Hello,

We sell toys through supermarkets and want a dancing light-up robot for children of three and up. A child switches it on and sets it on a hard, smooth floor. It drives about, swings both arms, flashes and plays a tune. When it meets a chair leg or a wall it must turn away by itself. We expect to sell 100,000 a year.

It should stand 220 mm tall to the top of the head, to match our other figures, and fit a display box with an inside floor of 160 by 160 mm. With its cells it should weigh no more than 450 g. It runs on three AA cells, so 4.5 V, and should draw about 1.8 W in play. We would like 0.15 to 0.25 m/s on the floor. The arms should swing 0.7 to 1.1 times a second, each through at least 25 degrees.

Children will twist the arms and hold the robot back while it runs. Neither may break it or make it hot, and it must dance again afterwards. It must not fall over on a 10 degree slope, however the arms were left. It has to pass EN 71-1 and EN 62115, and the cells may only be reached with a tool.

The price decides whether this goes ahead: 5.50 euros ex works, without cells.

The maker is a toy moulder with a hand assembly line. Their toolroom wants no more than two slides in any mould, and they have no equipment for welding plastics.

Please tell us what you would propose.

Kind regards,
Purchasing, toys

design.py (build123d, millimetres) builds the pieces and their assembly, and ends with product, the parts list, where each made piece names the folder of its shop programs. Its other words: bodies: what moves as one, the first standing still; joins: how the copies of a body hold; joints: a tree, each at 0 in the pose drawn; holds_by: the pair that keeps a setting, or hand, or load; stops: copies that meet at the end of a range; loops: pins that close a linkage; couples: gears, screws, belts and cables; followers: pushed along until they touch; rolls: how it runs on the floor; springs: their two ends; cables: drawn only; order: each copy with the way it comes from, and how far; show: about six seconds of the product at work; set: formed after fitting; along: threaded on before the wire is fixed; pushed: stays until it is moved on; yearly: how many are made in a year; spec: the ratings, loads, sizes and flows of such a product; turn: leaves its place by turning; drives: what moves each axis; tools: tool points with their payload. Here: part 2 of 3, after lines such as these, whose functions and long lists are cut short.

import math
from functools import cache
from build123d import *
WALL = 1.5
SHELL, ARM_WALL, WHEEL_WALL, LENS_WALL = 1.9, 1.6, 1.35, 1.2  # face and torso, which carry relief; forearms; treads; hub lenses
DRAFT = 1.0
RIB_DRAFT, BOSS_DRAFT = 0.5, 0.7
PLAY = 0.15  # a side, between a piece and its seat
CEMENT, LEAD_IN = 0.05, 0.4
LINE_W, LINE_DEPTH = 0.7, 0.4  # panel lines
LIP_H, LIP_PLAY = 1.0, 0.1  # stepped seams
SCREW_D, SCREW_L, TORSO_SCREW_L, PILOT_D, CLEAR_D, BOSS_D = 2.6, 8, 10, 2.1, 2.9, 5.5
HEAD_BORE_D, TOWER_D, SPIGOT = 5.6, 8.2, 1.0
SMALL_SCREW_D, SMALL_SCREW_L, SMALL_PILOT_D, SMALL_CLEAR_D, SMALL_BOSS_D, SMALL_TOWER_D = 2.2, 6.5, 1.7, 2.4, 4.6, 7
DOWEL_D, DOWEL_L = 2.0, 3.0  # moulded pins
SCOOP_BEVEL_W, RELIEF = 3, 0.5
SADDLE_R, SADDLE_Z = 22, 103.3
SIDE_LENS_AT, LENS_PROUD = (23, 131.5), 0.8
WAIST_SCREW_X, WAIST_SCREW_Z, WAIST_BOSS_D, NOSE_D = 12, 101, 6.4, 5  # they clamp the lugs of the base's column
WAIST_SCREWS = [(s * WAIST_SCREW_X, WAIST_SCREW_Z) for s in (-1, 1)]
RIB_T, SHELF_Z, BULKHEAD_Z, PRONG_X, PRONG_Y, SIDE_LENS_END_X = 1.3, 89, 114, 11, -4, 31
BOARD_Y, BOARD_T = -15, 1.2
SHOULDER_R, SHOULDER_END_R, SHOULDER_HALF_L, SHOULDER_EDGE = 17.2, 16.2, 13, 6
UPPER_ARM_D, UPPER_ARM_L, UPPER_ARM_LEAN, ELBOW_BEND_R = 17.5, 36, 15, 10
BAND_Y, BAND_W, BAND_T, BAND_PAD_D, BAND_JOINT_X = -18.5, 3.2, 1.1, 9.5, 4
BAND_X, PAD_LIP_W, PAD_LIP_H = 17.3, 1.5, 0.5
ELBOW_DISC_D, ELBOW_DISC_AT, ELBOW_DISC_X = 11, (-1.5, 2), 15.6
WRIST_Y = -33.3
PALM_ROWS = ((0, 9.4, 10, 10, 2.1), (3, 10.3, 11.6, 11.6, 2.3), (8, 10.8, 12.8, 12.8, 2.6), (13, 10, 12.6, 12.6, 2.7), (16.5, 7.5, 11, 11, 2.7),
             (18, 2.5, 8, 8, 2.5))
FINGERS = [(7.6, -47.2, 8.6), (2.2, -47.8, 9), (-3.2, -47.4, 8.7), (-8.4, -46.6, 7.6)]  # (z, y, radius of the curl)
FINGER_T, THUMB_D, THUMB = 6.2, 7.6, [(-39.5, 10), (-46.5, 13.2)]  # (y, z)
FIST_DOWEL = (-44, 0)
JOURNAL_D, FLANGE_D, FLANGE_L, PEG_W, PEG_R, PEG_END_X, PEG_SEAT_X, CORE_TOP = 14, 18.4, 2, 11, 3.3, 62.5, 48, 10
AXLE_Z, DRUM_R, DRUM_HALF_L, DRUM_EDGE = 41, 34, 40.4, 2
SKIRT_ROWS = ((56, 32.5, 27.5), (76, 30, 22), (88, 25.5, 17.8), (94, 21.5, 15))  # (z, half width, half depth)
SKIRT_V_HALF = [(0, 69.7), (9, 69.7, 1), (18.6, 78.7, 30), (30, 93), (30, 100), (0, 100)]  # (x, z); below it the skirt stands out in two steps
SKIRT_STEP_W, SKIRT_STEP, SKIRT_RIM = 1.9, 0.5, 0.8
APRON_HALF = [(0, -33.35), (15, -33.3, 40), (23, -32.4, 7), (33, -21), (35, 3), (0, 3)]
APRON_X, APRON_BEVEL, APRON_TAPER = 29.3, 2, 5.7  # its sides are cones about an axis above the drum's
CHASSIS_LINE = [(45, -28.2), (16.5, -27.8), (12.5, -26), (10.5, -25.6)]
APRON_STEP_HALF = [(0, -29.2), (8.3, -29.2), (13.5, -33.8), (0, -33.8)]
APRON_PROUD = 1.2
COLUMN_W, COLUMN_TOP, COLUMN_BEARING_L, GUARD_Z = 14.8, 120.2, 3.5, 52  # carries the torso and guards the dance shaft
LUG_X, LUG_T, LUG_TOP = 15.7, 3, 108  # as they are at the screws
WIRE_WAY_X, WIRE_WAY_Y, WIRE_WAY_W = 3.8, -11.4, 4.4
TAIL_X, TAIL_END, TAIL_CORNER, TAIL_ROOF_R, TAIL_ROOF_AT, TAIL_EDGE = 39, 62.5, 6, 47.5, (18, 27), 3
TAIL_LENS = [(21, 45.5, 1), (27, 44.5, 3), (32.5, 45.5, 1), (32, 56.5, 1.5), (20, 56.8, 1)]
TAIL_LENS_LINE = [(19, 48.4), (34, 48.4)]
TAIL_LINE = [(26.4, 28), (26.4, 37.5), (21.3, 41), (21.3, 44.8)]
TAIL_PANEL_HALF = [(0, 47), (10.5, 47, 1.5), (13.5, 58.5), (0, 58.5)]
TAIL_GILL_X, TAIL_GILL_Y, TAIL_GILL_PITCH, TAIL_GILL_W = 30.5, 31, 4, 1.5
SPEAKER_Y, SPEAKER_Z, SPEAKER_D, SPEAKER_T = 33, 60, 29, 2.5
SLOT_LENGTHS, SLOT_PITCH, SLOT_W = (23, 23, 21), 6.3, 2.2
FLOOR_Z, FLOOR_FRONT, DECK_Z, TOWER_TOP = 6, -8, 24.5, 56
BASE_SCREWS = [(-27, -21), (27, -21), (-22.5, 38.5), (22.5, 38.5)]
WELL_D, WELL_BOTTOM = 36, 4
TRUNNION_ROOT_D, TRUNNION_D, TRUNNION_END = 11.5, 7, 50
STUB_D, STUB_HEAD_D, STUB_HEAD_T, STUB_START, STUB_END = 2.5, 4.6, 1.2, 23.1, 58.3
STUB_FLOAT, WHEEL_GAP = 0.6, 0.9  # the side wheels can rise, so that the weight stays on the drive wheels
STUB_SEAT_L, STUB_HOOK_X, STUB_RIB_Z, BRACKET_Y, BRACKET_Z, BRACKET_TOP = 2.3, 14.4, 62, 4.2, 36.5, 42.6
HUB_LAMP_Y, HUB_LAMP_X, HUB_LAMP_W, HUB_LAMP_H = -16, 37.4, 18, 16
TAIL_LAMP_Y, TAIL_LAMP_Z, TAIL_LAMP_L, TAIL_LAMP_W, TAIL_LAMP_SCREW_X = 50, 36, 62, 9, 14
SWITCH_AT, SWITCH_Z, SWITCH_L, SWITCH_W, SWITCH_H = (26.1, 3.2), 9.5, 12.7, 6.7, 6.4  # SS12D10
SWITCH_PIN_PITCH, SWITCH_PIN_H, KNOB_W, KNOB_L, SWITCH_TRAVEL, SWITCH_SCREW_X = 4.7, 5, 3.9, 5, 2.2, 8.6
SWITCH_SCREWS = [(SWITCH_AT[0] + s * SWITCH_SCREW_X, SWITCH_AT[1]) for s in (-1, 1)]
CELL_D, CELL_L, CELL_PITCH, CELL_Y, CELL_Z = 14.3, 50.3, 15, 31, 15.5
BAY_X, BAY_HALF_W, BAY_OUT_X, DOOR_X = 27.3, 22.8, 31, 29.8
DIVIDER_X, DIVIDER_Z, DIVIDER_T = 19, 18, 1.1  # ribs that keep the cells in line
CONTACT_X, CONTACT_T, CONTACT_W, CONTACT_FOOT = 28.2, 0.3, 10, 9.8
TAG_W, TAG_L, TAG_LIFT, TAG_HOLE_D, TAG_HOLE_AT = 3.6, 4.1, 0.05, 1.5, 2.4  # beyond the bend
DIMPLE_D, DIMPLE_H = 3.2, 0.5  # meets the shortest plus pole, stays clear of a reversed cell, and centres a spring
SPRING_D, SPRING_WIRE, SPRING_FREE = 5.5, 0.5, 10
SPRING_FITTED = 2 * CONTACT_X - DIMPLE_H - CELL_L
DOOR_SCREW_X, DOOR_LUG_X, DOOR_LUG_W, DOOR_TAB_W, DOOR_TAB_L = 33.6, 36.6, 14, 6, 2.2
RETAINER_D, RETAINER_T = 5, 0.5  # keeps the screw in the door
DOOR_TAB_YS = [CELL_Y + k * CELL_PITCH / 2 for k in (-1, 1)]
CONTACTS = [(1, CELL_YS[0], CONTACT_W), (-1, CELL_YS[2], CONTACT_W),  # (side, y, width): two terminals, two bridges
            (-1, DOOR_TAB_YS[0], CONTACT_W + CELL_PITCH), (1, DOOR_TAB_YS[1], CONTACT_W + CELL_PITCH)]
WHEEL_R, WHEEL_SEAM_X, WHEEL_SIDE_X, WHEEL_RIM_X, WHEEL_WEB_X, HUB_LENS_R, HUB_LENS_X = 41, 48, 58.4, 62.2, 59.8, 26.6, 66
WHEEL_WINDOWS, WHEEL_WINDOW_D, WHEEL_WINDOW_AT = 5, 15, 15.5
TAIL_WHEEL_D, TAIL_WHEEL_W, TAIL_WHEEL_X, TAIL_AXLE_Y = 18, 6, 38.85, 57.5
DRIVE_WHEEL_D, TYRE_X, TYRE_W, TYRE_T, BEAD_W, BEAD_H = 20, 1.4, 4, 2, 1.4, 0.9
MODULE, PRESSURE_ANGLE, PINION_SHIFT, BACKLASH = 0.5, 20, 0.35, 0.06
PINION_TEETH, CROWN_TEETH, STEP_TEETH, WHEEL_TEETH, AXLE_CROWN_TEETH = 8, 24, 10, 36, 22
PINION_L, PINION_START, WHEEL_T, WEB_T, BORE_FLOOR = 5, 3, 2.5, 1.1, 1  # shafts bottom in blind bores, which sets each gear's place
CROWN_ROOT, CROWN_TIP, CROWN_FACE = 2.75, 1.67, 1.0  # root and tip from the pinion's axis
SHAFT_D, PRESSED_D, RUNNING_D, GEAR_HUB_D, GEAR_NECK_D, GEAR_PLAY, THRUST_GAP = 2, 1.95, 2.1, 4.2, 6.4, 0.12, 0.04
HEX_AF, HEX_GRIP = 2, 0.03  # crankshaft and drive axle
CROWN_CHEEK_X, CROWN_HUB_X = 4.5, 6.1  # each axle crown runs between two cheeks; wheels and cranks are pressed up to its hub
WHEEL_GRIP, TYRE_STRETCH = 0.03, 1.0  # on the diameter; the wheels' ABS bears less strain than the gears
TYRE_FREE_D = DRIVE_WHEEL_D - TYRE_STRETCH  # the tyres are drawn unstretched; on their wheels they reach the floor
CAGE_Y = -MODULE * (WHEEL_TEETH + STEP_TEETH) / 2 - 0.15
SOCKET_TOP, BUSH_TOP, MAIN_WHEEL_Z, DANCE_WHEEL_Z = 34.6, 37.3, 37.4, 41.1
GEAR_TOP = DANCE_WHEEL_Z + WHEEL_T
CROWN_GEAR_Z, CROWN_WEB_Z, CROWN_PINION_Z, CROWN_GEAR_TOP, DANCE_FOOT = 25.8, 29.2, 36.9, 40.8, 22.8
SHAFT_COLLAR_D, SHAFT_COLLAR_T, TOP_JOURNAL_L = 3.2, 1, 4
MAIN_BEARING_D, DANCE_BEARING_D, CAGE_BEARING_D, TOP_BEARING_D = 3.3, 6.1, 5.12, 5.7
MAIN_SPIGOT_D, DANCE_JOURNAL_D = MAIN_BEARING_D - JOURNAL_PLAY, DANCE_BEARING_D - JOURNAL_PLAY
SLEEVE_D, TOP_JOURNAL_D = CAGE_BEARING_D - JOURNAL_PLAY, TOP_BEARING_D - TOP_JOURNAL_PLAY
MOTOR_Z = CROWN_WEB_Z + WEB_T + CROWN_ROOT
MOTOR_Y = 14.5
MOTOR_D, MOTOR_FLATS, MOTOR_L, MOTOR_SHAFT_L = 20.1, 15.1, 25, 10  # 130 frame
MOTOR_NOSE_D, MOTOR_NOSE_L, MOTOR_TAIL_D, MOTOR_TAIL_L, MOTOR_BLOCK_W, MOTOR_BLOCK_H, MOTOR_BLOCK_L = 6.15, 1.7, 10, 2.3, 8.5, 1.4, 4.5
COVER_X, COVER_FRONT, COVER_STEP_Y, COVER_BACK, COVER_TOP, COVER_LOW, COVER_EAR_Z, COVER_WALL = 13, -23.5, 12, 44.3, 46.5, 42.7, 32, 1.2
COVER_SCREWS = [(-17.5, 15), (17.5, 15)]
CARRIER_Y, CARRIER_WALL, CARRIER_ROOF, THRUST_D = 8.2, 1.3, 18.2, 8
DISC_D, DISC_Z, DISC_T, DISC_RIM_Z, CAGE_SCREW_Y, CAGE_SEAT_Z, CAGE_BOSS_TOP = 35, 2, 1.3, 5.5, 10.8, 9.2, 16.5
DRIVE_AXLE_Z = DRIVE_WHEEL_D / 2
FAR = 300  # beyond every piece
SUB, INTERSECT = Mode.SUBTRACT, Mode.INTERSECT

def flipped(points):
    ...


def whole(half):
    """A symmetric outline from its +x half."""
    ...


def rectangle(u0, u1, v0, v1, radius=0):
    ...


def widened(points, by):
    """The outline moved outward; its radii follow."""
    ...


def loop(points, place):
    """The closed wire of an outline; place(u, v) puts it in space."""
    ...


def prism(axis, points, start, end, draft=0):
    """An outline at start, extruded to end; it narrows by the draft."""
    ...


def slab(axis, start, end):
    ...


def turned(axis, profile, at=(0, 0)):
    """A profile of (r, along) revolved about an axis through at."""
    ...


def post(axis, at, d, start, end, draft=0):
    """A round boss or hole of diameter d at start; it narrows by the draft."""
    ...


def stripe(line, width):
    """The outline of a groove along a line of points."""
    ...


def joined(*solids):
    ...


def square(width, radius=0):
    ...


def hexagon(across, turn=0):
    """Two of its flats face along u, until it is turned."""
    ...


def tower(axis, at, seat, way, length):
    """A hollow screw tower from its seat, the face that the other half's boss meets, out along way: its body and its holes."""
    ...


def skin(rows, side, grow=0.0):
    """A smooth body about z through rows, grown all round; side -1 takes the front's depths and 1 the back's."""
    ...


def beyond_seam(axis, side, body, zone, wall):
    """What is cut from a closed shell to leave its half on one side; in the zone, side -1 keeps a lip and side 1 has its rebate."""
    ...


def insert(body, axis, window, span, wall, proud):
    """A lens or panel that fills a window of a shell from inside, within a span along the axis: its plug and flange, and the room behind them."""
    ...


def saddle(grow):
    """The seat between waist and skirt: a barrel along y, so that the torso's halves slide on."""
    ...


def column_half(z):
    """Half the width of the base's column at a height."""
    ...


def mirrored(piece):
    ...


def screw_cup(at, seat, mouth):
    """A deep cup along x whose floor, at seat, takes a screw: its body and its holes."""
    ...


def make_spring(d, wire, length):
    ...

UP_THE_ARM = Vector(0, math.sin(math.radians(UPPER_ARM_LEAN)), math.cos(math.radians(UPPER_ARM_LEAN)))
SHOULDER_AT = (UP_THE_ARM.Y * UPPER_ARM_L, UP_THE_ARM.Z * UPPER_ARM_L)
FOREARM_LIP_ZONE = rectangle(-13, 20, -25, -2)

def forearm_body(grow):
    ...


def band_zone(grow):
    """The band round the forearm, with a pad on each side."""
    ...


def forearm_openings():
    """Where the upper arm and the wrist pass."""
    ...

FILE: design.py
@cache
def make_left_forearm(side):
    with BuildPart() as forearm:
        add(forearm_body(0))
        if side < 0:  # a crescent round the front of the band's pad
            add(post("x", (BAND_Y, 0), BAND_PAD_D + 2 * PAD_LIP_W, -10, -24, DRAFT / 2) & forearm_body(PAD_LIP_H) & slab("y", -FAR, BAND_Y - BAND_W))
        add(band_zone(LIP_PLAY) - forearm_body(-BAND_T), mode=SUB)
        add(forearm_body(-ARM_WALL) - (band_zone(WALL) - forearm_body(-BAND_T - 1.3)), mode=SUB)
        add(beyond_seam("x", side, forearm_body, FOREARM_LIP_ZONE, ARM_WALL + LIP_PLAY), mode=SUB)
        add(forearm_openings(), mode=SUB)
        add(post("x", (BAND_Y, 0), (TOWER_D if side < 0 else BOSS_D) + 0.4, 0, side * 30), mode=SUB)
        if side > 0:
            add(post("x", ELBOW_DISC_AT, ELBOW_DISC_D + 2 * PLAY, 0, 30), mode=SUB)
    return forearm.part


def make_left_forearm_inner():
    return make_left_forearm(-1)


def make_left_forearm_outer():
    return make_left_forearm(1)


def make_right_forearm_inner():
    return mirrored(make_left_forearm(-1))


def make_right_forearm_outer():
    return mirrored(make_left_forearm(1))


def make_band(side):
    """Half of the clamp that holds the forearm's shells on the core."""
    at = (BAND_Y, 0)
    with BuildPart() as band:
        add((forearm_body(0.05) - forearm_body(-BAND_T + LIP_PLAY)) & band_zone(0) & slab("x", side * 0.05, side * FAR))
        add(post("x", at, BAND_PAD_D - 0.9, side * (BAND_X - 0.7), side * (BAND_X + 0.6), 8))
        if side < 0:
            cup, holes = screw_cup(at, BAND_JOINT_X, 0.3 - BAND_X)
            add(cup)
            add(holes, mode=SUB)
        else:
            add(post("x", at, BOSS_D, BAND_JOINT_X, BAND_X - 0.3, -RIB_DRAFT))
            add([post("x", at, PILOT_D + 0.1, BAND_JOINT_X - 0.1, BAND_X - 2, BOSS_DRAFT), post("x", at, HEAD_BORE_D - 0.8, BAND_X - 0.5, 20)], mode=SUB)
    return band.part


def make_band_inner():
    return make_band(-1)


def make_band_outer():
    return make_band(1)


@cache
def core_body(side, grow):
    """Upper arm, bend and wrist as one tube, with the palm and, outside, the elbow's disc."""
    end = UPPER_ARM_L + CORE_TOP + grow
    top = UP_THE_ARM * (end + 1)
    path = Wire(loop([(top.Y, top.Z), (0, 0, ELBOW_BEND_R), (WRIST_Y - 4, 0)], lambda u, v: Vector(0, u, v)).edges()[:3])
    tube = Solid.sweep(Face(Wire.make_circle(UPPER_ARM_D / 2 + grow, Plane(top, z_dir=UP_THE_ARM, x_dir=(-side, 0, 0)))), path)
    tube -= prism("y", [(-side * 12, end + 0.3), (side * 12, end - 0.3), (side * 12, end + 5), (-side * 12, end + 5)], -12, 12).rotate(Axis.X, -UPPER_ARM_LEAN)
    palm = Location((0, WRIST_Y, 0), (90, 0, 90)) * skin(tuple((s, b, a, a, n) for s, a, b, _, n in PALM_ROWS), -side, grow)
    disc = [post("x", ELBOW_DISC_AT, ELBOW_DISC_D + 2 * grow, 3, ELBOW_DISC_X + grow, DRAFT)] if side > 0 else []
    return joined(tube, palm, *disc)


@cache
def make_left_core(side):
    (y0, z0), (y1, z1) = THUMB
    with BuildPart() as core:
        add(core_body(side, 0))
        # Four curled fingers, and the thumb on top
        for z, y, r in FINGERS:
            add(turned("z", [(0, z - FINGER_T / 2 - 0.3), (r, z - FINGER_T / 2, FINGER_T / 2 - 0.1), (r, z + FINGER_T / 2, FINGER_T / 2 - 0.1),
                             (0, z + FINGER_T / 2 + 0.3)], (0, y)))
        reach = math.dist(*THUMB)
        thumb = turned("z", [(0, -3), (THUMB_D / 2 + 0.8, -3, THUMB_D / 2), (THUMB_D / 2 - 0.3, reach + 3.3, THUMB_D / 2 - 0.6), (0, reach + 3.3)])
        add(Plane((0, y0, z0), z_dir=(0, y1 - y0, z1 - z0), x_dir=(-side, 0, 0)) * thumb)
        add(core_body(side, -WALL), mode=SUB)
        add(fist_room(0), mode=SUB)
        add(slab("x", 0, -side * FAR), mode=SUB)
        add([peg_hole(side), post("x", (BAND_Y, 0), TOWER_D + 0.1, -20, 20)], mode=SUB)
        # A cemented pin shuts the fist
        add(post("x", FIST_DOWEL, SMALL_BOSS_D if side < 0 else SMALL_BOSS_D - 1, 0, side * 9.6, -BOSS_DRAFT))
        if side < 0:
            add(post("x", FIST_DOWEL, DOWEL_D + PLAY, 0, -8, BOSS_DRAFT), mode=SUB)
        else:
            add(post("x", FIST_DOWEL, DOWEL_D, 0, -DOWEL_L, 2 * DRAFT))
    return core.part


def peg_hole(side):
    """Where the journal's tapered peg passes a half of the core."""
    width = PEG_W + LIP_PLAY - 2 * (SHOULDER_HALF_L + side * UPPER_ARM_D / 3) * math.tan(math.radians(RIB_DRAFT))
    return prism("x", square(width + 0.05, PEG_R - 0.1), 0, side * 20).moved(Pos(0, *SHOULDER_AT))


def fist_room(grow):
    """The hollow inside the fingers."""
    return turned("z", [(0, -9.3 - grow), (5.6 + grow, -9.3 - grow, 2.5), (6.8 + grow, 0, 20), (6.2 + grow, 8.6 + grow, 2.5), (0, 8.6 + grow)], (0, -47.2))


def make_left_core_inner():
    return make_left_core(-1)


def make_left_core_outer():
    return make_left_core(1)


def make_right_core_inner():
    return mirrored(make_left_core(-1))


def make_right_core_outer():
    return mirrored(make_left_core(1))


# ======== Base

SEAM_HALF = [(0, -DRUM_R), (DRUM_HALF_L, -DRUM_R, DRUM_EDGE), (DRUM_HALF_L, DRUM_R - 1.5), (TAIL_X, DRUM_R), (TAIL_X, TAIL_END, TAIL_CORNER), (0, TAIL_END)]


def drum(side, grow):
    """The half of the drum above (1) or below (-1) the seam, with drafted ends."""
    length = DRUM_HALF_L + grow
    lean = 40 * math.tan(math.radians(DRAFT))
    ends = prism("y", whole([(length + lean, AXLE_Z - side * 40), (length - lean, AXLE_Z + side * 40)]), -50, 50)
    body = (post("x", (0, AXLE_Z), 2 * (DRUM_R + grow), -50, 50) & ends).solid()
    return (body if grow else body.fillet(DRUM_EDGE, body.edges().filter_by(GeomType.ELLIPSE))) & slab("z", AXLE_Z, AXLE_Z + side * 40)


def tail_plan(front, grow):
    x, end = TAIL_X + grow, TAIL_END + grow
    return [(-x, front), (x, front), (x, end, TAIL_CORNER + grow), (-x, end, TAIL_CORNER + grow)]


def tail_roof(grow):
    return post("x", TAIL_ROOF_AT, 2 * (TAIL_ROOF_R + grow), -50, 50)


def skirt(grow, proud=0):
    rings = [Wire([Edge.make_ellipse(a + grow + proud, b + grow + proud, Plane((0, 0, z + (grow if z == SKIRT_ROWS[-1][0] else 0))))]) for z, a, b in SKIRT_ROWS]
    return Solid.make_loft(rings)


def stepped_skirt(grow):
    """The saddle, with a rounded rim, on a skirt that steps out under a V."""
    def vee(by):
        return prism("y", widened(whole(SKIRT_V_HALF), by), -50, 50)

    collar = (skirt(grow) - saddle(-grow)).solid()
    if grow:
        return collar + (skirt(grow, 2 * SKIRT_STEP) - vee(SKIRT_STEP_W - grow))
    collar = collar.fillet(SKIRT_RIM, [e for e in collar.edges() if e.center().Z > SADDLE_Z - SADDLE_R and abs(e.center().Y) > COLUMN_W])
    return joined(collar, skirt(0, SKIRT_STEP) - vee(0), skirt(0, 2 * SKIRT_STEP) - vee(SKIRT_STEP_W))


def apron(grow):
    """The raised panel on the drum, with bevelled sides."""
    r, x = DRUM_R + APRON_PROUD - APRON_TAPER, APRON_X + grow * math.hypot(1, APRON_BEVEL)
    sides = turned("x", [(0, -x - 5 * APRON_BEVEL), (r - 5, -x - 5 * APRON_BEVEL), (r + 9, -x + 9 * APRON_BEVEL), (r + 9, x - 9 * APRON_BEVEL),
                         (r - 5, x + 5 * APRON_BEVEL), (0, x + 5 * APRON_BEVEL)], (0, AXLE_Z + APRON_TAPER))
    return post("x", (0, AXLE_Z), 2 * (DRUM_R + APRON_PROUD + grow), -50, 50) & sides & prism("z", widened(whole(APRON_HALF), grow), AXLE_Z + 6, 80, 3 * DRAFT)


@cache
def upper_body(grow):
    tail = (prism("z", tail_plan(0, grow), AXLE_Z, 80, 2 * DRAFT) & tail_roof(grow)).solid()
    rim = [e for e in tail.edges() if e.bounding_box().min.Z > AXLE_Z + 1 and e.center().Y > 1 and abs(math.dist(tuple(e @ 0.5)[1:], TAIL_ROOF_AT) - TAIL_ROOF_R - grow) < 0.01]
    return joined(drum(1, grow), tail.fillet(TAIL_EDGE + grow, rim), apron(grow), stepped_skirt(grow), column(grow, SADDLE_Z - SADDLE_R - 3))


def column(grow, foot):
    return prism("z", square(COLUMN_W + 2 * grow, 2 + grow), COLUMN_TOP + grow, foot, -RIB_DRAFT)


def wire_way():
    return prism("z", rectangle(-WIRE_WAY_X, WIRE_WAY_X, WIRE_WAY_Y - WIRE_WAY_W / 2, WIRE_WAY_Y + WIRE_WAY_W / 2, 1), 76, 84)


def trunnions(side):
    cone = [(0, DRUM_HALF_L - 1), (TRUNNION_ROOT_D / 2, DRUM_HALF_L - 1), (TRUNNION_D / 2, TRUNNION_END), (0, TRUNNION_END)]
    return [turned("x", [(r, s * x) for r, x in cone], (0, AXLE_Z)) & slab("z", AXLE_Z, AXLE_Z + side * 10) for s in (-1, 1)]


def stub_ribs():
    """Each ties an end of the drum to the column, shuts a stub axle's inner seat, and sets the end play of its head."""
    back, seat, end = STUB_START - STUB_HEAD_T - 0.2, STUB_START + 0.2, STUB_START + 0.2 + STUB_SEAT_L
    low, high, shut = AXLE_Z - STUB_HEAD_D / 2 - 0.4, AXLE_Z + STUB_HEAD_D / 2 + STUB_FLOAT + 0.3, AXLE_Z + STUB_D / 2 + PLAY + STUB_FLOAT
    outline = [(COLUMN_W / 2, STUB_RIB_Z + 8), (STUB_HOOK_X - 0.3, STUB_RIB_Z), (STUB_HOOK_X, low), (back - 0.4, low), (back, low + 0.7), (back, high),
               (seat, high), (seat, shut), (end, shut), (end + 2, shut + 2), (DRUM_HALF_L, shut + 2), (DRUM_HALF_L, 95), (COLUMN_W / 2, 95)]
    plate = prism("z", rectangle(-45, 45, -RIB_T / 2, RIB_T / 2), low, 95, -RIB_DRAFT)
    return [plate & prism("y", p, -3, 3) for p in (outline, flipped(outline))]


def stub_bore(start, end, rise):
    """A stub axle's seat, which lets it rise."""
    r = STUB_D / 2 + PLAY
    return prism("x", rectangle(-r, r, AXLE_Z - r, AXLE_Z + r + rise, r - 0.01), start, end)


def hub_openings(rise=0):
    """Each stub axle's bore and the window for each hub's lamps; the seam halves them."""
    window = rectangle(HUB_LAMP_Y - HUB_LAMP_W / 2 + 2, HUB_LAMP_Y + HUB_LAMP_W / 2 - 2, AXLE_Z - 6, AXLE_Z + 6, 1)
    return [cut for s in (-1, 1) for cut in (stub_bore(s * (DRUM_HALF_L - 3), s * 55, rise), prism("x", window, s * (HUB_LAMP_X + 0.6), s * 45))]


def make_upper_base():
    gills = [[(s * (TAIL_GILL_X - 1.5), TAIL_GILL_Y + k * TAIL_GILL_PITCH + 0.8), (s * (TAIL_GILL_X + 1.5), TAIL_GILL_Y + k * TAIL_GILL_PITCH - 0.8)]
             for k in range(3) for s in (-1, 1)]
    with BuildPart() as base:
        add(upper_body(0))
        add(prism("z", whole(APRON_STEP_HALF), AXLE_Z, 80) - post("x", (0, AXLE_Z), 2 * (DRUM_R + APRON_PROUD - RELIEF), -50, 50), mode=SUB)
        # Sunken panel, panel lines and open gills on the tail
        add(prism("z", whole(TAIL_PANEL_HALF), 45, 80) - tail_roof(-RELIEF), mode=SUB)
        add([prism("z", stripe(p, LINE_W), 45, 80) - tail_roof(-LINE_DEPTH) for p in (TAIL_LINE, flipped(TAIL_LINE))], mode=SUB)
        add([prism("z", stripe(gill, TAIL_GILL_W), 60, 80) for gill in gills], mode=SUB)
        add(trunnions(1))
        # The column's two lugs, which the torso's screws clamp
        lugs = widened(rectangle(-LUG_X, LUG_X, -LUG_T / 2, LUG_T / 2), column_half(LUG_TOP) - column_half(WAIST_SCREW_Z))
        add(prism("z", lugs, LUG_TOP, SADDLE_Z - SADDLE_R - 0.5, -RIB_DRAFT) & saddle(0.5))
        add(upper_body(-WALL), mode=SUB)
        add(prism("z", widened(whole(SEAM_HALF), -(WALL - LIP_PLAY) / 2), AXLE_Z, AXLE_Z + LIP_H + LIP_PLAY), mode=SUB)
        # The column goes on down as a guard round the dance shaft; at its top, the pinion's bearing with a lead-in
        guard = prism("z", square(2 * (column_half(GUARD_Z) - 0.4), 2), GUARD_Z, SADDLE_Z - SADDLE_R, -RIB_DRAFT)
        add((joined(guard, *stub_ribs()) & (upper_body(-WALL + 0.3) + slab("z", 30, AXLE_Z))) - column(-WALL, GUARD_Z - 1))
        bore, mouth = TOP_BEARING_D / 2, COLUMN_TOP - COLUMN_BEARING_L
        add(turned("z", [(bore, COLUMN_TOP), (bore, mouth), (bore + 0.8, mouth - 1.2), (bore + WALL, mouth - 1.2), (bore + WALL + 0.1, COLUMN_TOP)]))
        # Screw bosses, and the speaker's tube with three stops
        at = (0, SPEAKER_Y)
        tube = post("z", at, SPEAKER_D + 2.9, SPEAKER_Z - SPEAKER_T - 0.5, 90, -BOSS_DRAFT) - post("z", at, SPEAKER_D + 0.6, SPEAKER_Z - 4, 91, BOSS_DRAFT)
        stops = [prism("z", stripe([(r * math.sin(t), SPEAKER_Y + r * math.cos(t)) for r in (SPEAKER_D / 2 - 1.2, SPEAKER_D / 2 + 0.7)], 1.2), SPEAKER_Z,
                       90, -RIB_DRAFT) for t in (0, 0.8 * math.pi, -0.8 * math.pi)]
        add(joined(tube, *stops, *[post("z", p, BOSS_D, TOWER_TOP, 80, -BOSS_DRAFT) for p in BASE_SCREWS]) & upper_body(-WALL + 0.3))
        add([post("z", (x, y), PILOT_D + 0.1, TOWER_TOP - 0.1, TOWER_TOP + (9.7 if y < 0 else 12.1), BOSS_DRAFT) for x, y in BASE_SCREWS], mode=SUB)
        # Sound slots, lens windows, the wire way, and the holes of bearing and lugs
        add([prism("z", rectangle(-n / 2, n / 2, SPEAKER_Y + k * SLOT_PITCH - SLOT_W / 2, SPEAKER_Y + k * SLOT_PITCH + SLOT_W / 2, 0.6), 62, 80)
             for k, n in zip((-1, 0, 1), SLOT_LENGTHS)], mode=SUB)
        add([prism("z", p, 45, 80) for p in (TAIL_LENS, flipped(TAIL_LENS))], mode=SUB)
        add([wire_way(), post("z", (0, 0), 2 * bore, mouth, COLUMN_TOP + 1), *[post("y", at, NOSE_D + PLAY, -3, 3) for at in WAIST_SCREWS]], mode=SUB)
        add(hub_openings(STUB_FLOAT), mode=SUB)
    return base.part


@cache
def make_left_tail_lens():
    plug, flange, room = insert(tail_roof, "z", TAIL_LENS, (48, 70), WALL, LENS_PROUD)
    with BuildPart() as lens:
        add([plug, flange])
        add(room, mode=SUB)
        add(prism("z", stripe(TAIL_LENS_LINE, LINE_W), 48, 70) - tail_roof(LENS_PROUD - LINE_DEPTH), mode=SUB)
        add(tail_roof(LENS_PROUD - WALL) & prism("z", widened(TAIL_LENS, -WALL), 48, 70, BOSS_DRAFT), mode=SUB)
    return lens.part


def make_right_tail_lens():
    return mirrored(make_left_tail_lens())


@cache
def lower_body(grow):
    box = prism("z", tail_plan(FLOOR_FRONT - grow, grow), AXLE_Z, FLOOR_Z - grow, DRAFT)
    box = box if grow else box.fillet(1.2, box.edges().group_by(Axis.Z)[0])
    return drum(-1, grow) + box


def bay(grow):
    """The battery bay's room (0), out to the far side of its walls (WALL)."""
    x = BAY_X + grow / WALL * (BAY_OUT_X - BAY_X)
    return prism("z", rectangle(-x, x, CELL_Y - BAY_HALF_W - grow, CELL_Y + BAY_HALF_W + grow, 1 + grow), FLOOR_Z + grow / 3, DECK_Z - WALL + grow, RIB_DRAFT)


def well(grow):
    return post("z", (0, CAGE_Y), WELL_D + 2 * grow, WELL_BOTTOM, DECK_Z - WALL + grow, DRAFT)


def door_plan(grow):
    y, lug = BAY_HALF_W + grow, DOOR_LUG_W / 2 + grow
    x, tip = DOOR_X + grow, DOOR_LUG_X + grow
    return [(-x, CELL_Y - y, 1), (x, CELL_Y - y, 1), (x, CELL_Y - lug), (tip, CELL_Y - lug, 2.5), (tip, CELL_Y + lug, 2.5), (x, CELL_Y + lug),
            (x, CELL_Y + y, 1), (-x, CELL_Y + y, 1)]


def tab_grooves():
    """Grooves down the bay's end wall, through which the mould forms the ledges for the door's tabs."""
    return [prism("z", rectangle(-DOOR_X - 3, -DOOR_X, y - DOOR_TAB_W / 2 - 0.3, y + DOOR_TAB_W / 2 + 0.3), FLOOR_Z + WALL, DECK_Z + 1, -RIB_DRAFT)
            for y in DOOR_TAB_YS]


def motor_cradle(start, end):
    """The two cross ribs that grip the motor's bosses, between two heights; they are thinnest at start."""
    faces = ((MOTOR_Y - LIP_PLAY - WALL, MOTOR_Y - LIP_PLAY), (MOTOR_Y + MOTOR_L + LIP_PLAY, MOTOR_Y + MOTOR_L + LIP_PLAY + WALL))
    seats = [post("y", (0, MOTOR_Z), MOTOR_NOSE_D + 0.05, MOTOR_Y - 5, MOTOR_Y + 1),
             post("y", (0, MOTOR_Z), MOTOR_TAIL_D + 0.05, MOTOR_Y + MOTOR_L - 1, MOTOR_Y + MOTOR_L + 5)]
    return [prism("z", rectangle(-8.5, 8.5, *y), start, end, -RIB_DRAFT) - seat for y, seat in zip(faces, seats)]


def sleeve_socket():
    r, bore, ceiling = CAGE_BEARING_D / 2, RUNNING_D / 2, DECK_Z - WALL
    return turned("z", [(0, ceiling), (r + 0.3, ceiling), (r, ceiling + 0.3), (r - 0.1, SOCKET_TOP), (bore + 0.3, SOCKET_TOP), (bore, SOCKET_TOP + 0.3),
                        (bore, BUSH_TOP), (0, BUSH_TOP)], (0, CAGE_Y))

def make_chassis():
    floor, ceiling, (sx, sy) = FLOOR_Z + WALL, DECK_Z - WALL, SWITCH_AT
    seam = whole(SEAM_HALF)
    towers = [tower("z", (x, y), TOWER_TOP, -1, TOWER_TOP - (10 if y < 0 else ceiling - 0.5)) for x, y in BASE_SCREWS]
    with BuildPart() as chassis:
        add(lower_body(0))
        add([prism("z", stripe(p, LINE_W), 5, 35) - post("x", (0, AXLE_Z), 2 * (DRUM_R - LINE_DEPTH), -50, 50) for p in (CHASSIS_LINE, flipped(CHASSIS_LINE))], mode=SUB)
        add(post("z", (0, CAGE_Y), WELL_D + 2 * WALL - 0.2, WELL_BOTTOM, 31, -RIB_DRAFT))
        add(trunnions(-1))
        add(lower_body(-WALL), mode=SUB)
        add(prism("z", widened(seam, -(WALL + LIP_PLAY) / 2), AXLE_Z, AXLE_Z + LIP_H) - prism("z", widened(seam, -WALL), AXLE_Z - 1, AXLE_Z + 2))
        # Well, battery bay, screw towers and the guides of the hub lamps
        inside = [well(WALL + 0.1) & slab("z", 0, DECK_Z), bay(WALL), *[t[0] for t in towers]]
        inside += [prism("z", rectangle(-7.5, 7.5, 3, CELL_Y - BAY_HALF_W), DECK_Z, floor - 1, -RIB_DRAFT)]
        for s in (-1, 1):
            for e in (-1, 1):
                edge = HUB_LAMP_Y + e * HUB_LAMP_W / 2
                inside += [prism("z", rectangle(s * (HUB_LAMP_X - 1.3), s * (DRUM_HALF_L - 0.5), edge - e * 1.2, edge + e * 1.3), AXLE_Z - 0.5, 5, -RIB_DRAFT)]
        add(joined(*inside) & (lower_body(-WALL + 0.3) + slab("z", AXLE_Z, 80)))
        add([prism("z", widened(rectangle(s * HUB_LAMP_X, s * (HUB_LAMP_X + BOARD_T), HUB_LAMP_Y - HUB_LAMP_W / 2, HUB_LAMP_Y + HUB_LAMP_W / 2), PLAY),
                   AXLE_Z - HUB_LAMP_H / 2, AXLE_Z + 2, -RIB_DRAFT) for s in (-1, 1)], mode=SUB)
        add([well(0), bay(0)], mode=SUB)
        add([prism("z", rectangle(-DIVIDER_X, DIVIDER_X, y - DIVIDER_T / 2, y + DIVIDER_T / 2), DIVIDER_Z, ceiling + 0.3, -RIB_DRAFT) for y in DOOR_TAB_YS])
        # A tall bush for the cage's sleeve, with the main shaft's own bearing above it; the dance shaft's foot, in a pilot for the crown gear
        add(post("z", (0, CAGE_Y), THRUST_D, BUSH_TOP, DECK_Z - 1, -RIB_DRAFT))
        add([post("z", (0, 0), BOSS_D, CROWN_GEAR_Z, DANCE_FOOT - 1.3, RIB_DRAFT), post("z", (0, 0), GEAR_HUB_D + 2.6, CROWN_GEAR_Z + 1.5, DECK_Z - 0.5, -RIB_DRAFT)])
        add(sleeve_socket(), mode=SUB)
        add([post("z", (0, 0), RUNNING_D, DANCE_FOOT, 30), post("z", (0, 0), GEAR_HUB_D + 0.4, CROWN_GEAR_Z - THRUST_GAP, 30, -DRAFT)], mode=SUB)
        # A rib that centres the gearbox cover, and the motor's cradle
        rib = prism("z", cover_plan(-COVER_WALL - CEMENT), DECK_Z - 0.3, DECK_Z + 1.2, 2 * DRAFT) - prism("z", cover_plan(-COVER_WALL - RIB_T), 20, 30)
        add(rib & slab("y", COVER_FRONT, -3))
        add(motor_cradle(MOTOR_Z - CEMENT, DECK_Z - 0.5))
        add([prism("z", rectangle(x - 0.6, x + 0.6, MOTOR_Y + 2, MOTOR_Y + MOTOR_L - 2), DECK_Z - 0.5, MOTOR_Z - MOTOR_FLATS / 2) for x in (-4.5, 4.5)])
        # Bosses for the gearbox cover, the tail lamps and the door
        add([post("z", at, BOSS_D, COVER_EAR_Z, DECK_Z - 0.5, -RIB_DRAFT) for at in COVER_SCREWS])
        add([post("z", at, PILOT_D, COVER_EAR_Z + 1, DECK_Z - 0.3) for at in COVER_SCREWS], mode=SUB)
        add([post("z", (s * TAIL_LAMP_SCREW_X, TAIL_LAMP_Y), SMALL_BOSS_D, TAIL_LAMP_Z, DECK_Z - 0.5, -RIB_DRAFT) for s in (-1, 1)])
        add([post("z", (s * TAIL_LAMP_SCREW_X, TAIL_LAMP_Y), SMALL_PILOT_D + 0.1, TAIL_LAMP_Z + 0.1, DECK_Z + 1, BOSS_DRAFT) for s in (-1, 1)], mode=SUB)
        add(prism("z", rectangle(DOOR_X, TAIL_X - 1.4, CELL_Y - DOOR_LUG_W / 2 - 1.4, CELL_Y + DOOR_LUG_W / 2 + 1.4), floor + WALL, floor - 0.2))
        add(prism("z", rectangle(BAY_OUT_X - 1, DOOR_SCREW_X + BOSS_D / 2 + 1.2, CELL_Y - BOSS_D / 2, CELL_Y + BOSS_D / 2), floor + 7.5, floor, -RIB_DRAFT))
        add([prism("z", door_plan(0), FLOOR_Z - 1, floor), post("z", (DOOR_SCREW_X, CELL_Y), PILOT_D, FLOOR_Z, floor + 9)], mode=SUB)
        add(post("z", (DOOR_SCREW_X, CELL_Y), RETAINER_D + 2 * PLAY, FLOOR_Z, floor + RETAINER_T + PLAY), mode=SUB)
        add(tab_grooves(), mode=SUB)
        add([prism("z", rectangle(-DOOR_X, -BAY_X + 1, y - DOOR_TAB_W / 2 - 0.3, y + DOOR_TAB_W / 2 + 0.3), floor - 0.5, floor + WALL + 0.5)
             for y in DOOR_TAB_YS], mode=SUB)
        # T-slots for the contacts; their tags pass through the roof
        for s, y, width in CONTACTS:
            add(prism("z", rectangle(s * (CONTACT_X - 0.1), s * (CONTACT_X + CONTACT_T + 0.1), y - width / 2 - PLAY, y + width / 2 + PLAY), ceiling,
                      floor - 1, -RIB_DRAFT), mode=SUB)
            add(prism("z", rectangle(s * (BAY_X - 1), s * CONTACT_X, y - width / 2 + 1, y + width / 2 - 1), ceiling, floor - 1, -RIB_DRAFT), mode=SUB)
            add(prism("z", rectangle(s * (CONTACT_X - 0.8), s * (CONTACT_X + CONTACT_T + 0.1), y - TAG_W / 2 - 0.2, y + TAG_W / 2 + 0.2), ceiling - 1,
                      DECK_Z + 1), mode=SUB)
        # The switch's pocket against the bay's wall, with two bosses for its clamp, and the slot for its knob
        top, x, y = SWITCH_Z + SWITCH_H, SWITCH_L / 2 + LIP_PLAY, SWITCH_W / 2 + LIP_PLAY
        add([post("z", at, SMALL_BOSS_D, top, floor - 0.3, -RIB_DRAFT) for at in SWITCH_SCREWS])
        add(prism("z", rectangle(sx - x - RIB_T, sx + x + RIB_T, sy - y - RIB_T, sy + y + RIB_T), SWITCH_Z + 2.5, floor - 0.3, -RIB_DRAFT))
        add(prism("z", rectangle(SWITCH_SCREWS[1][0], TAIL_X - WALL, sy - 1.8, sy + 1.8), SWITCH_Z, floor - 0.3, -DRAFT))
        add(prism("z", rectangle(sx - x, sx + x, sy - y, sy + y), SWITCH_Z, top + 1, -RIB_DRAFT), mode=SUB)
        add(prism("z", rectangle(sx - x + 1.5, sx + x - 1.5, sy - y, sy + y), floor, SWITCH_Z), mode=SUB)
        add([post("z", at, SMALL_PILOT_D + 0.1, top + 0.1, floor + 1, BOSS_DRAFT) for at in SWITCH_SCREWS], mode=SUB)
        with Locations((sx, sy, FLOOR_Z)):
            Box(KNOB_W + SWITCH_TRAVEL + 1.2, KNOB_W + 0.8, 4 * WALL, mode=SUB)
        add([hole for t in towers for hole in t[1]] + hub_openings(), mode=SUB)
        add([post("x", (TAIL_AXLE_Y, TAIL_WHEEL_D / 2), RUNNING_D, s * 35, s * 45) for s in (-1, 1)], mode=SUB)
    return chassis.part


def make_switch_clamp():
    """A bar that holds the switch down in its pocket; the pins pass its slot."""
    with BuildPart() as clamp:
        with BuildSketch():
            SlotOverall(2 * SWITCH_SCREW_X + SMALL_BOSS_D + 0.4, SWITCH_W - 0.3)
            RectangleRounded(2 * SWITCH_PIN_PITCH + 2, 2.4, 0.5, mode=SUB)
            with GridLocations(2 * SWITCH_SCREW_X, 0, 2, 1):
                Circle(SMALL_CLEAR_D / 2, mode=SUB)
        extrude(amount=WALL)
    return clamp.part


def make_battery_door():
    top = FLOOR_Z + WALL
    with BuildPart() as door:
        add(prism("z", door_plan(-0.2), FLOOR_Z, top))
        # Two tabs hook over the floor; two ribs keep the cells up, and two between the cells stiffen the door
        root, edge, tip = 0.7 - BAY_X, 0.2 - DOOR_X, -DOOR_X - DOOR_TAB_L
        tab = [(root, top), (root, top + WALL, 0.6), (tip, top + WALL, 0.6), (tip, top + PLAY), (edge, top + PLAY), (edge, top)]
        add([prism("y", tab, y - DOOR_TAB_W / 2, y + DOOR_TAB_W / 2) for y in DOOR_TAB_YS])
        with Locations(*[(x, CELL_Y, top) for x in (-13, 13)]):
            Box(1.2, 2 * BAY_HALF_W - 4, CELL_Z - CELL_D / 2 - top - 0.1, align=(Align.CENTER, Align.CENTER, Align.MIN))
        add([prism("z", rectangle(1.5 - BAY_X, BAY_X - 4, y - 0.6, y + 0.6), top, top + 2.5, DRAFT) for y in DOOR_TAB_YS])
        with Locations((DOOR_SCREW_X, CELL_Y, top)):
            Hole(CLEAR_D / 2)
    return door.part


TAG_BEND = WALL + TAG_LIFT - CONTACT_T  # where a tag's bend begins, above the contact's top edge
TAG_FLAT = TAG_BEND + math.pi / 2 * 1.5 * CONTACT_T  # where it ends, in the blank


def contact_outline(width, reach, radius=0):
    height, w = DECK_Z - WALL - CONTACT_FOOT, width / 2
    return whole([(w, -height, 0.5), (w, -0.6), (w - 0.6, 0), (TAG_W / 2, 0), (TAG_W / 2, reach, radius)])


def dimples(width):
    return [(x, CELL_Z - DECK_Z + WALL) for x in {(width - CONTACT_W) / 2, (CONTACT_W - width) / 2}]


def make_contact(width, bent=True):
    """Flat in x and y, its top edge on y = 0. Its tag goes through the bay's roof and is bent over there."""
    t, w = CONTACT_T, TAG_W / 2
    with BuildPart() as contact:
        if bent:
            add(prism("z", contact_outline(width, TAG_BEND), 0, t))
            add(turned("x", [(t, -w), (2 * t, -w), (2 * t, w), (t, w)], (TAG_BEND, 2 * t)) & prism("x", rectangle(TAG_BEND, 5, -1, 2 * t), -5, 5))
            add(prism("y", [(-w, 2 * t), (w, 2 * t), (w, 2 * t + TAG_L, 0.8), (-w, 2 * t + TAG_L, 0.8)], TAG_BEND + t, TAG_BEND + 2 * t))
            add(post("y", (0, 2 * t + TAG_HOLE_AT), TAG_HOLE_D, 0, 5), mode=SUB)
        else:
            add(prism("z", contact_outline(width, TAG_FLAT + TAG_L, 0.8), 0, t))
            add(post("z", (0, TAG_FLAT + TAG_HOLE_AT), TAG_HOLE_D, -1, 1), mode=SUB)
        for at in dimples(width):
            for level, mode in ((0, Mode.ADD), (t, SUB)):
                add(turned("z", [(0, level), (DIMPLE_D / 2 + DIMPLE_H, level), (DIMPLE_D / 2, level - DIMPLE_H), (0, level - DIMPLE_H)], at), mode=mode)
    return contact.part


def make_terminal():
    return make_contact(CONTACT_W)


def make_bridge():
    return make_contact(CONTACT_W + CELL_PITCH)


def make_contact_spring():
    return make_spring(SPRING_D, SPRING_WIRE, SPRING_FITTED)


def cover_plan(grow):
    return widened([(-COVER_X, COVER_FRONT, 11), (COVER_X, COVER_FRONT, 11), (COVER_X, COVER_BACK, 3), (-COVER_X, COVER_BACK, 3)], grow)


def cover_body(grow):
    """High over the gears, low over the motor."""
    side = [(-50, 0), (50, 0), (50, COVER_LOW), (COVER_STEP_Y + 0.1, COVER_LOW), (COVER_STEP_Y, COVER_TOP), (-50, COVER_TOP)]
    return prism("z", cover_plan(grow), DECK_Z, COVER_TOP + 1, DRAFT) & prism("x", widened(side, grow), -20, 20)


def stub_bracket(s):
    """Three walls on a pad of the cover: the inner seat of a stub axle, open at the top."""
    root, seat = COVER_X - COVER_WALL + 0.3, STUB_START + 0.2
    pad = prism("y", [(s * root, DECK_Z), (s * (COVER_X + 0.1), DECK_Z), (s * (COVER_X + 0.25), BRACKET_Z), (s * root, BRACKET_Z)], -BRACKET_Y, BRACKET_Y)
    walls = prism("z", rectangle(s * root, s * (seat + STUB_SEAT_L), -BRACKET_Y, BRACKET_Y), BRACKET_Z, BRACKET_TOP, RIB_DRAFT)
    room = prism("z", rectangle(s * (COVER_X + 0.25), s * seat, COVER_WALL - BRACKET_Y, BRACKET_Y - COVER_WALL), BRACKET_Z, BRACKET_TOP, -RIB_DRAFT)
    return (pad + walls) - [room, stub_bore(s * STUB_START, s * 30, 5)]


def make_gearbox_cover():
    ceiling, block_end = COVER_LOW - COVER_WALL, MOTOR_Y + MOTOR_L
    with BuildPart() as cover:
        add(cover_body(0))
        for x, y in COVER_SCREWS:
            add(prism("z", [(x / 2, y - 3.5), (x * 1.2, y - 3.5, 3.3), (x * 1.2, y + 3.5, 3.3), (x / 2, y + 3.5)], COVER_EAR_Z, COVER_EAR_Z + WALL))
        add([stub_bracket(s) for s in (-1, 1)])
        add(cover_body(-COVER_WALL), mode=SUB)
        # Bearings of main wheel and dance wheel, with lead-ins; ribs that clamp the motor
        for y, d in ((CAGE_Y, MAIN_BEARING_D), (0, DANCE_BEARING_D)):
            add(post("z", (0, y), d + 2 * WALL - LIP_PLAY, GEAR_TOP + 0.2, COVER_TOP - 0.5))
            add(gear_bore(d, GEAR_TOP + 0.2, COVER_TOP).moved(Pos(0, y, 0)), mode=SUB)
        add(motor_cradle(MOTOR_Z + CEMENT, ceiling + 0.5))
        add([prism("z", rectangle(x - 0.6, x + 0.6, MOTOR_Y + 2, block_end - MOTOR_BLOCK_L - 2), MOTOR_Z + MOTOR_FLATS / 2, ceiling + 0.5)
             for x in (-4.5, 4.5)])
        add([post("z", at, CLEAR_D, COVER_EAR_Z - 1, COVER_EAR_Z + 3) for at in COVER_SCREWS], mode=SUB)
        # Vents over the motor, and a window over its terminals
        add([prism("z", rectangle(x - 1.7, x + 1.7, MOTOR_Y + 2, block_end - MOTOR_BLOCK_L - 3, 1), ceiling - 0.5, COVER_TOP) for x in (-8.5, 0, 8.5)], mode=SUB)
        add(prism("z", rectangle(-5.5, 5.5, block_end - MOTOR_BLOCK_L - 1, block_end, 0.5), ceiling - 0.5, COVER_TOP), mode=SUB)
    return cover.part


# ======== Wheels, about x; the side wheels' pieces at their own distance from the middle, the others from x = 0


def make_side_wheel():
    x, side, web, seat = WHEEL_SEAM_X, WHEEL_SIDE_X, WHEEL_WEB_X, HUB_LENS_R + PLAY
    bore = (STUB_D - WHEEL_GRIP) / 2
    with BuildPart() as wheel:
        # Tread, ring groove, cone, lens seat, hub, and back along the inside to the rebate
        add(turned("x", [(WHEEL_R, x), (WHEEL_R - 0.3, side - 0.2, 6.5), (33.8, side), (33.4, side - 0.6), (32.6, side - 0.6), (32, side + 0.5, 1),
                         (28.3, WHEEL_RIM_X, 1), (seat, WHEEL_RIM_X), (seat, web),
                         (0, web), (0, STUB_END), (bore, STUB_END), (bore, TRUNNION_END + 0.7), (STUB_D / 2 + 0.3, TRUNNION_END + 0.3), (3.2, TRUNNION_END + 0.3), (3.35, web - WALL, 0.6),
                         (seat + WHEEL_WALL, web - WALL), (seat + WHEEL_WALL + 0.05, WHEEL_RIM_X - 1.5, 0.5), (31.1, side - 0.4), (31.9, side - 1.8, 0.8),
                         (33.8, side - 1.8), (34.3, side - WHEEL_WALL),
                         (WHEEL_R - 0.3 - WHEEL_WALL, side - 0.2 - WHEEL_WALL, 5.1), (WHEEL_R - WHEEL_WALL, x + LIP_H + LIP_PLAY),
                         (WHEEL_R - 0.7, x + LIP_H + LIP_PLAY), (WHEEL_R - 0.7, x)]))
        # Windows let the lamps on the drum shine through
        with BuildSketch(Plane.YZ.offset(web - 2 * WALL)):
            with PolarLocations(WHEEL_WINDOW_AT, WHEEL_WINDOWS):
                Circle(WHEEL_WINDOW_D / 2)
        extrude(amount=3 * WALL, mode=SUB)
    return wheel.part


def make_wheel_back():
    x, face = WHEEL_SEAM_X, DRUM_HALF_L + WHEEL_GAP
    with BuildPart() as ring:
        add(turned("x", [(WHEEL_R, x), (WHEEL_R - 0.2, face + 0.7, 5), (35.6, face + 0.5), (35.3, face), (DRUM_R - 1.2, face), (DRUM_R - 1.2, face + WHEEL_WALL),
                         (34.3, face + WHEEL_WALL), (34.6, face + 0.5 + WHEEL_WALL), (WHEEL_R - 0.25 - WHEEL_WALL, face + 0.7 + WHEEL_WALL, 3.6),
                         (WHEEL_R - 0.2 - WHEEL_WALL, x + LIP_H), (WHEEL_R - 0.75, x + LIP_H), (WHEEL_R - 0.75, x)]))
    return ring.part


def make_hub_lens():
    rim, crown = HUB_LENS_R, HUB_LENS_X
    with BuildPart() as lens:
        add(turned("x", [(0, crown), (12, crown, 100), (rim - 4, crown - 1.8), (rim - 3.6, crown - 2.4), (rim, crown - 3.2, 1),
                         (rim, WHEEL_WEB_X + CEMENT), (rim - LENS_WALL, WHEEL_WEB_X + CEMENT), (rim - LENS_WALL, crown - 2.9 - LENS_WALL),
                         (rim - 4.3, crown - 2.3 - LENS_WALL), (rim - 4.7, crown - 1.7 - LENS_WALL), (12, crown - LENS_WALL, 100), (0, crown - LENS_WALL)]))
    return lens.part


TAIL_WHEEL_BORE_L = TAIL_WHEEL_W - 1.1  # the axle bottoms in it, which sets the end play


def make_tail_wheel():
    r, w, bore = TAIL_WHEEL_D / 2, TAIL_WHEEL_W, (SHAFT_D - WHEEL_GRIP) / 2
    with BuildPart() as wheel:
        add(turned("x", [(0, w), (r - 0.1, w, 1.5), (r, 0.6), (r - WALL, 0.6), (r - WALL - 0.1, w - WALL, 0.6), (2.5, w - WALL, 0.5), (2.4, 0),
                         (bore + 0.3, 0), (bore, 0.3), (bore, TAIL_WHEEL_BORE_L), (0, TAIL_WHEEL_BORE_L)]))
    return wheel.part


def tyre_seat(r):
    """A rim of radius r with a bead round its middle, from the tyre's inner face to its outer."""
    near, far = (TYRE_W - BEAD_W) / 2, (TYRE_W + BEAD_W) / 2
    return [(r, 0), (r, near), (r + BEAD_H, near + 0.1, 0.3), (r + BEAD_H, far - 0.1, 0.3), (r, far), (r, TYRE_W)]


def make_drive_wheel():
    r, end, hub = DRIVE_WHEEL_D / 2 - TYRE_T, TYRE_X + TYRE_W, GEAR_HUB_D / 2 + 0.3
    near, far = TYRE_X + (TYRE_W - BEAD_W) / 2, TYRE_X + (TYRE_W + BEAD_W) / 2
    with BuildPart() as wheel:
        add(turned("x", [(0, 0), (hub, 0), (hub + 0.05, near), (r - RIB_T, near), (r - RIB_T + 0.05, TYRE_X), *[(p[0], TYRE_X + p[1], *p[2:]) for p in tyre_seat(r)],
                         (r - RIB_T + 0.05, end), (r - RIB_T, far), (hub + 0.05, far), (hub, end), (0, end)]))
        add(hex_bore(0, end, 90).rotate(Axis.Y, 90).rotate(Axis.X, 90), mode=SUB)
    return wheel.part


def make_tyre():
    """As moulded: on its wheel, bore and tread both grow by the stretch. Its groove locks over the wheel's bead."""
    r = TYRE_FREE_D / 2
    with BuildPart() as tyre:
        add(turned("x", [*tyre_seat(r - TYRE_T), (r, TYRE_W, 1.6), (r, 0, 1.6)]))
    return tyre.part


# ======== Bump-and-go cage, about its swivel axis: carrier and disc meet at the axle, and two screws hold them together

CAGE_SCREWS = [(0, s * CAGE_SCREW_Y) for s in (-1, 1)]


def cage_box(grow, end):
    """The box round the axle's crown, from the axle up or down to end; its room narrows upward in the carrier and downward in the disc."""
    x, y = CROWN_CHEEK_X + CARRIER_WALL + grow, CARRIER_Y + grow
    return prism("z", rectangle(-x, x, -y, y, 1.8 + grow), DRIVE_AXLE_Z, end, RIB_DRAFT if end > DRIVE_AXLE_Z or grow else -RIB_DRAFT)


def axle_seat():
    return post("x", (0, DRIVE_AXLE_Z), GEAR_HUB_D + GEAR_PLAY, -CROWN_HUB_X, CROWN_HUB_X)


def make_cage_carrier():
    ceiling, top = DECK_Z - WALL, SOCKET_TOP - 0.2
    with BuildPart() as carrier:
        add(cage_box(0, CARRIER_ROOF + CARRIER_WALL))
        # Thrust collar and sleeve; two bosses on webs, whose ends centre the disc
        add(turned("z", [(0, CARRIER_ROOF + 1), (THRUST_D / 2, CARRIER_ROOF + 1), (THRUST_D / 2 - 0.1, ceiling), (SLEEVE_D / 2, ceiling),
                         (SLEEVE_D / 2 - 0.1, top - 0.3), (SLEEVE_D / 2 - 0.4, top), (0, top)]))
        add([post("z", at, SMALL_BOSS_D, CAGE_SEAT_Z, CAGE_BOSS_TOP, RIB_DRAFT) for at in CAGE_SCREWS])
        add(prism("z", rectangle(-RIB_T, RIB_T, -CAGE_SCREW_Y, CAGE_SCREW_Y), DRIVE_AXLE_Z, CAGE_BOSS_TOP, RIB_DRAFT))
        add(cage_box(-CARRIER_WALL, CARRIER_ROOF), mode=SUB)
        add([axle_seat(), gear_bore(RUNNING_D, CARRIER_ROOF, top), *[post("z", at, SMALL_PILOT_D, CAGE_SEAT_Z, CAGE_BOSS_TOP - 1) for at in CAGE_SCREWS]], mode=SUB)
    return carrier.part


def make_cage_disc():
    top, r = DISC_Z + DISC_T, DISC_D / 2
    with BuildPart() as disc:
        # Its rim stands up into the well, so that nothing gets behind it
        add(turned("z", [(0, DISC_Z), (r - 0.1, DISC_Z, 0.8), (r, DISC_RIM_Z), (r - DISC_T + 0.1, DISC_RIM_Z), (r - DISC_T, top), (0, top)]))
        add([cage_box(0, top), *[post("z", at, SMALL_TOWER_D, DRIVE_AXLE_Z, top, -RIB_DRAFT) for at in CAGE_SCREWS]])
        add([cage_box(-CARRIER_WALL, top), axle_seat()], mode=SUB)
        with BuildSketch():
            with GridLocations(2 * (CROWN_HUB_X + TYRE_X + TYRE_W / 2), 0, 2, 1):
                RectangleRounded(TYRE_W + 1.6, 16.4, 1)
        extrude(amount=2 * top, mode=SUB)
        for at in CAGE_SCREWS:
            add([post("z", at, SMALL_BOSS_D + LIP_PLAY, CAGE_SEAT_Z, DRIVE_AXLE_Z), post("z", at, SMALL_CLEAR_D, DISC_Z, DRIVE_AXLE_Z),
                 post("z", at, SMALL_BOSS_D, CAGE_SEAT_Z - WALL, DISC_Z, -RIB_DRAFT)], mode=SUB)
    return disc.part


# ======== Gears, about z with a tooth toward +x; only the axle's crown has a gap there


def involute(angle):
    return math.tan(angle) - angle


def half_tooth(teeth, shift, r):
    """Half the angle that a tooth takes at radius r."""
    alpha, pitch = math.radians(PRESSURE_ANGLE), MODULE * teeth / 2
    thick = MODULE * (math.pi / 2 + 2 * shift * math.tan(alpha)) - BACKLASH
    return thick / 2 / pitch + involute(alpha) - involute(math.acos(min(pitch * math.cos(alpha) / r, 1)))


def spur(teeth, shift, z):
    """The face of a spur gear at height z."""
    pitch = MODULE * teeth / 2
    root, tip = pitch - MODULE * (1.2 - shift), pitch + MODULE * (0.85 + shift if shift else 1)
    foot = max(root, pitch * math.cos(math.radians(PRESSURE_ANGLE)))
    edges = []
    for k in range(teeth):
        def on(r, way, tooth=k):
            angle = 2 * math.pi * tooth / teeth + way * half_tooth(teeth, shift, r)
            return Vector(r * math.cos(angle), r * math.sin(angle), z)
        edges += [Edge.make_line(on(root, -1), on(foot, -1))] if foot > root else []
        edges += [Edge.make_three_point_arc(on(foot, -1), on((foot + tip) / 2, -1), on(tip, -1)), Edge.make_line(on(tip, -1), on(tip, 1)),
                  Edge.make_three_point_arc(on(tip, 1), on((foot + tip) / 2, 1), on(foot, 1))]
        edges += [Edge.make_line(on(foot, 1), on(root, 1))] if foot > root else []
        edges += [Edge.make_line(on(root, 1), on(root, -1, k + 1))]
    return Face(Wire(edges))


def crown_tooth(teeth, root_z):
    """One face tooth for the 8-tooth pinion: a rack tooth whose pressure angle grows with the radius."""
    inner, sections = MODULE * teeth / 2 - 0.1, []
    for r in (inner, inner + CROWN_FACE):
        rolling = r * PINION_TEETH / teeth
        slope = math.tan(math.acos(MODULE * PINION_TEETH / 2 * math.cos(math.radians(PRESSURE_ANGLE)) / rolling))
        half = math.pi * r / teeth - rolling * half_tooth(PINION_TEETH, PINION_SHIFT, rolling) - BACKLASH
        foot, top = half + (CROWN_ROOT - rolling) * slope, half + (CROWN_TIP - rolling) * slope
        corners_ = [(-foot, root_z), (foot, root_z), (top, root_z + CROWN_ROOT - CROWN_TIP), (-top, root_z + CROWN_ROOT - CROWN_TIP)]
        sections.append(loop(corners_, lambda u, v: Vector(r, u, v)))
    return Solid.make_loft(sections, ruled=True)


def gear_bore(d, start, end):
    """A bore with a lead-in at its lower end."""
    return turned("z", [(0, start), (d / 2 + 0.2, start), (d / 2, start + 0.3), (d / 2, end), (0, end)])


def hex_bore(start, end, turn=0):
    """A press fit on the hexagonal bar, with a lead-in at its lower end."""
    corner = HEX_AF / math.sqrt(3)
    return prism("z", hexagon(HEX_AF - HEX_GRIP, turn), start, end) + turned("z", [(0, start), (corner + 0.1, start), (corner - 0.3, start + 0.6), (0, start + 0.6)])


def make_pinion():
    with BuildPart() as pinion:
        extrude(spur(PINION_TEETH, PINION_SHIFT, 0), amount=PINION_L, dir=(0, 0, 1))
        add(gear_bore(PRESSED_D, 0, PINION_L - BORE_FLOOR), mode=SUB)
    return pinion.part


def make_top_pinion():
    """Its journal is wider than its teeth, so that the gearbox cover and the column pass over it."""
    r = TOP_JOURNAL_D / 2
    with BuildPart() as pinion:
        extrude(spur(PINION_TEETH, PINION_SHIFT, 0), amount=PINION_L, dir=(0, 0, 1))
        add(turned("z", [(0, -TOP_JOURNAL_L), (r - 0.04, -TOP_JOURNAL_L), (r, -0.15), (r - 0.15, 0), (0, 0)]))
        add(gear_bore(PRESSED_D, -TOP_JOURNAL_L, PINION_L - BORE_FLOOR), mode=SUB)
    return pinion.part


def make_crown_gear():
    """24 face teeth under a 10-tooth pinion; it turns freely on the dance shaft."""
    web, neck, top = CROWN_WEB_Z - CROWN_GEAR_Z, CROWN_PINION_Z - CROWN_GEAR_Z, CROWN_GEAR_TOP - CROWN_GEAR_Z
    with BuildPart() as gear:
        add(post("z", (0, 0), GEAR_HUB_D, 0, web, -RIB_DRAFT))
        add(post("z", (0, 0), MODULE * CROWN_TEETH + 2 * CROWN_FACE + 0.1, web, web + WEB_T))
        add(post("z", (0, 0), GEAR_NECK_D, neck, web + WEB_T, -RIB_DRAFT))
        extrude(spur(STEP_TEETH, PINION_SHIFT, neck), amount=top - neck, dir=(0, 0, 1))
        with PolarLocations(0, CROWN_TEETH):
            add(crown_tooth(CROWN_TEETH, web + WEB_T))
        add(gear_bore(RUNNING_D, 0, top), mode=SUB)
    return gear.part


def make_main_wheel():
    """36 teeth, with a 10-tooth pinion on top that drives the dance wheel, and a spigot that runs in the cover."""
    top, end, r = GEAR_TOP - MAIN_WHEEL_Z, COVER_TOP - MAIN_WHEEL_Z, MAIN_SPIGOT_D / 2
    with BuildPart() as gear:
        extrude(spur(WHEEL_TEETH, 0, 0), amount=WHEEL_T, dir=(0, 0, 1))
        extrude(spur(STEP_TEETH, PINION_SHIFT, WHEEL_T), amount=top - WHEEL_T, dir=(0, 0, 1))
        add(turned("z", [(0, top), (r, top), (r, end - POINT), (r - POINT, end), (0, end)]))
        add(gear_bore(PRESSED_D, 0, top - BORE_FLOOR), mode=SUB)
    return gear.part
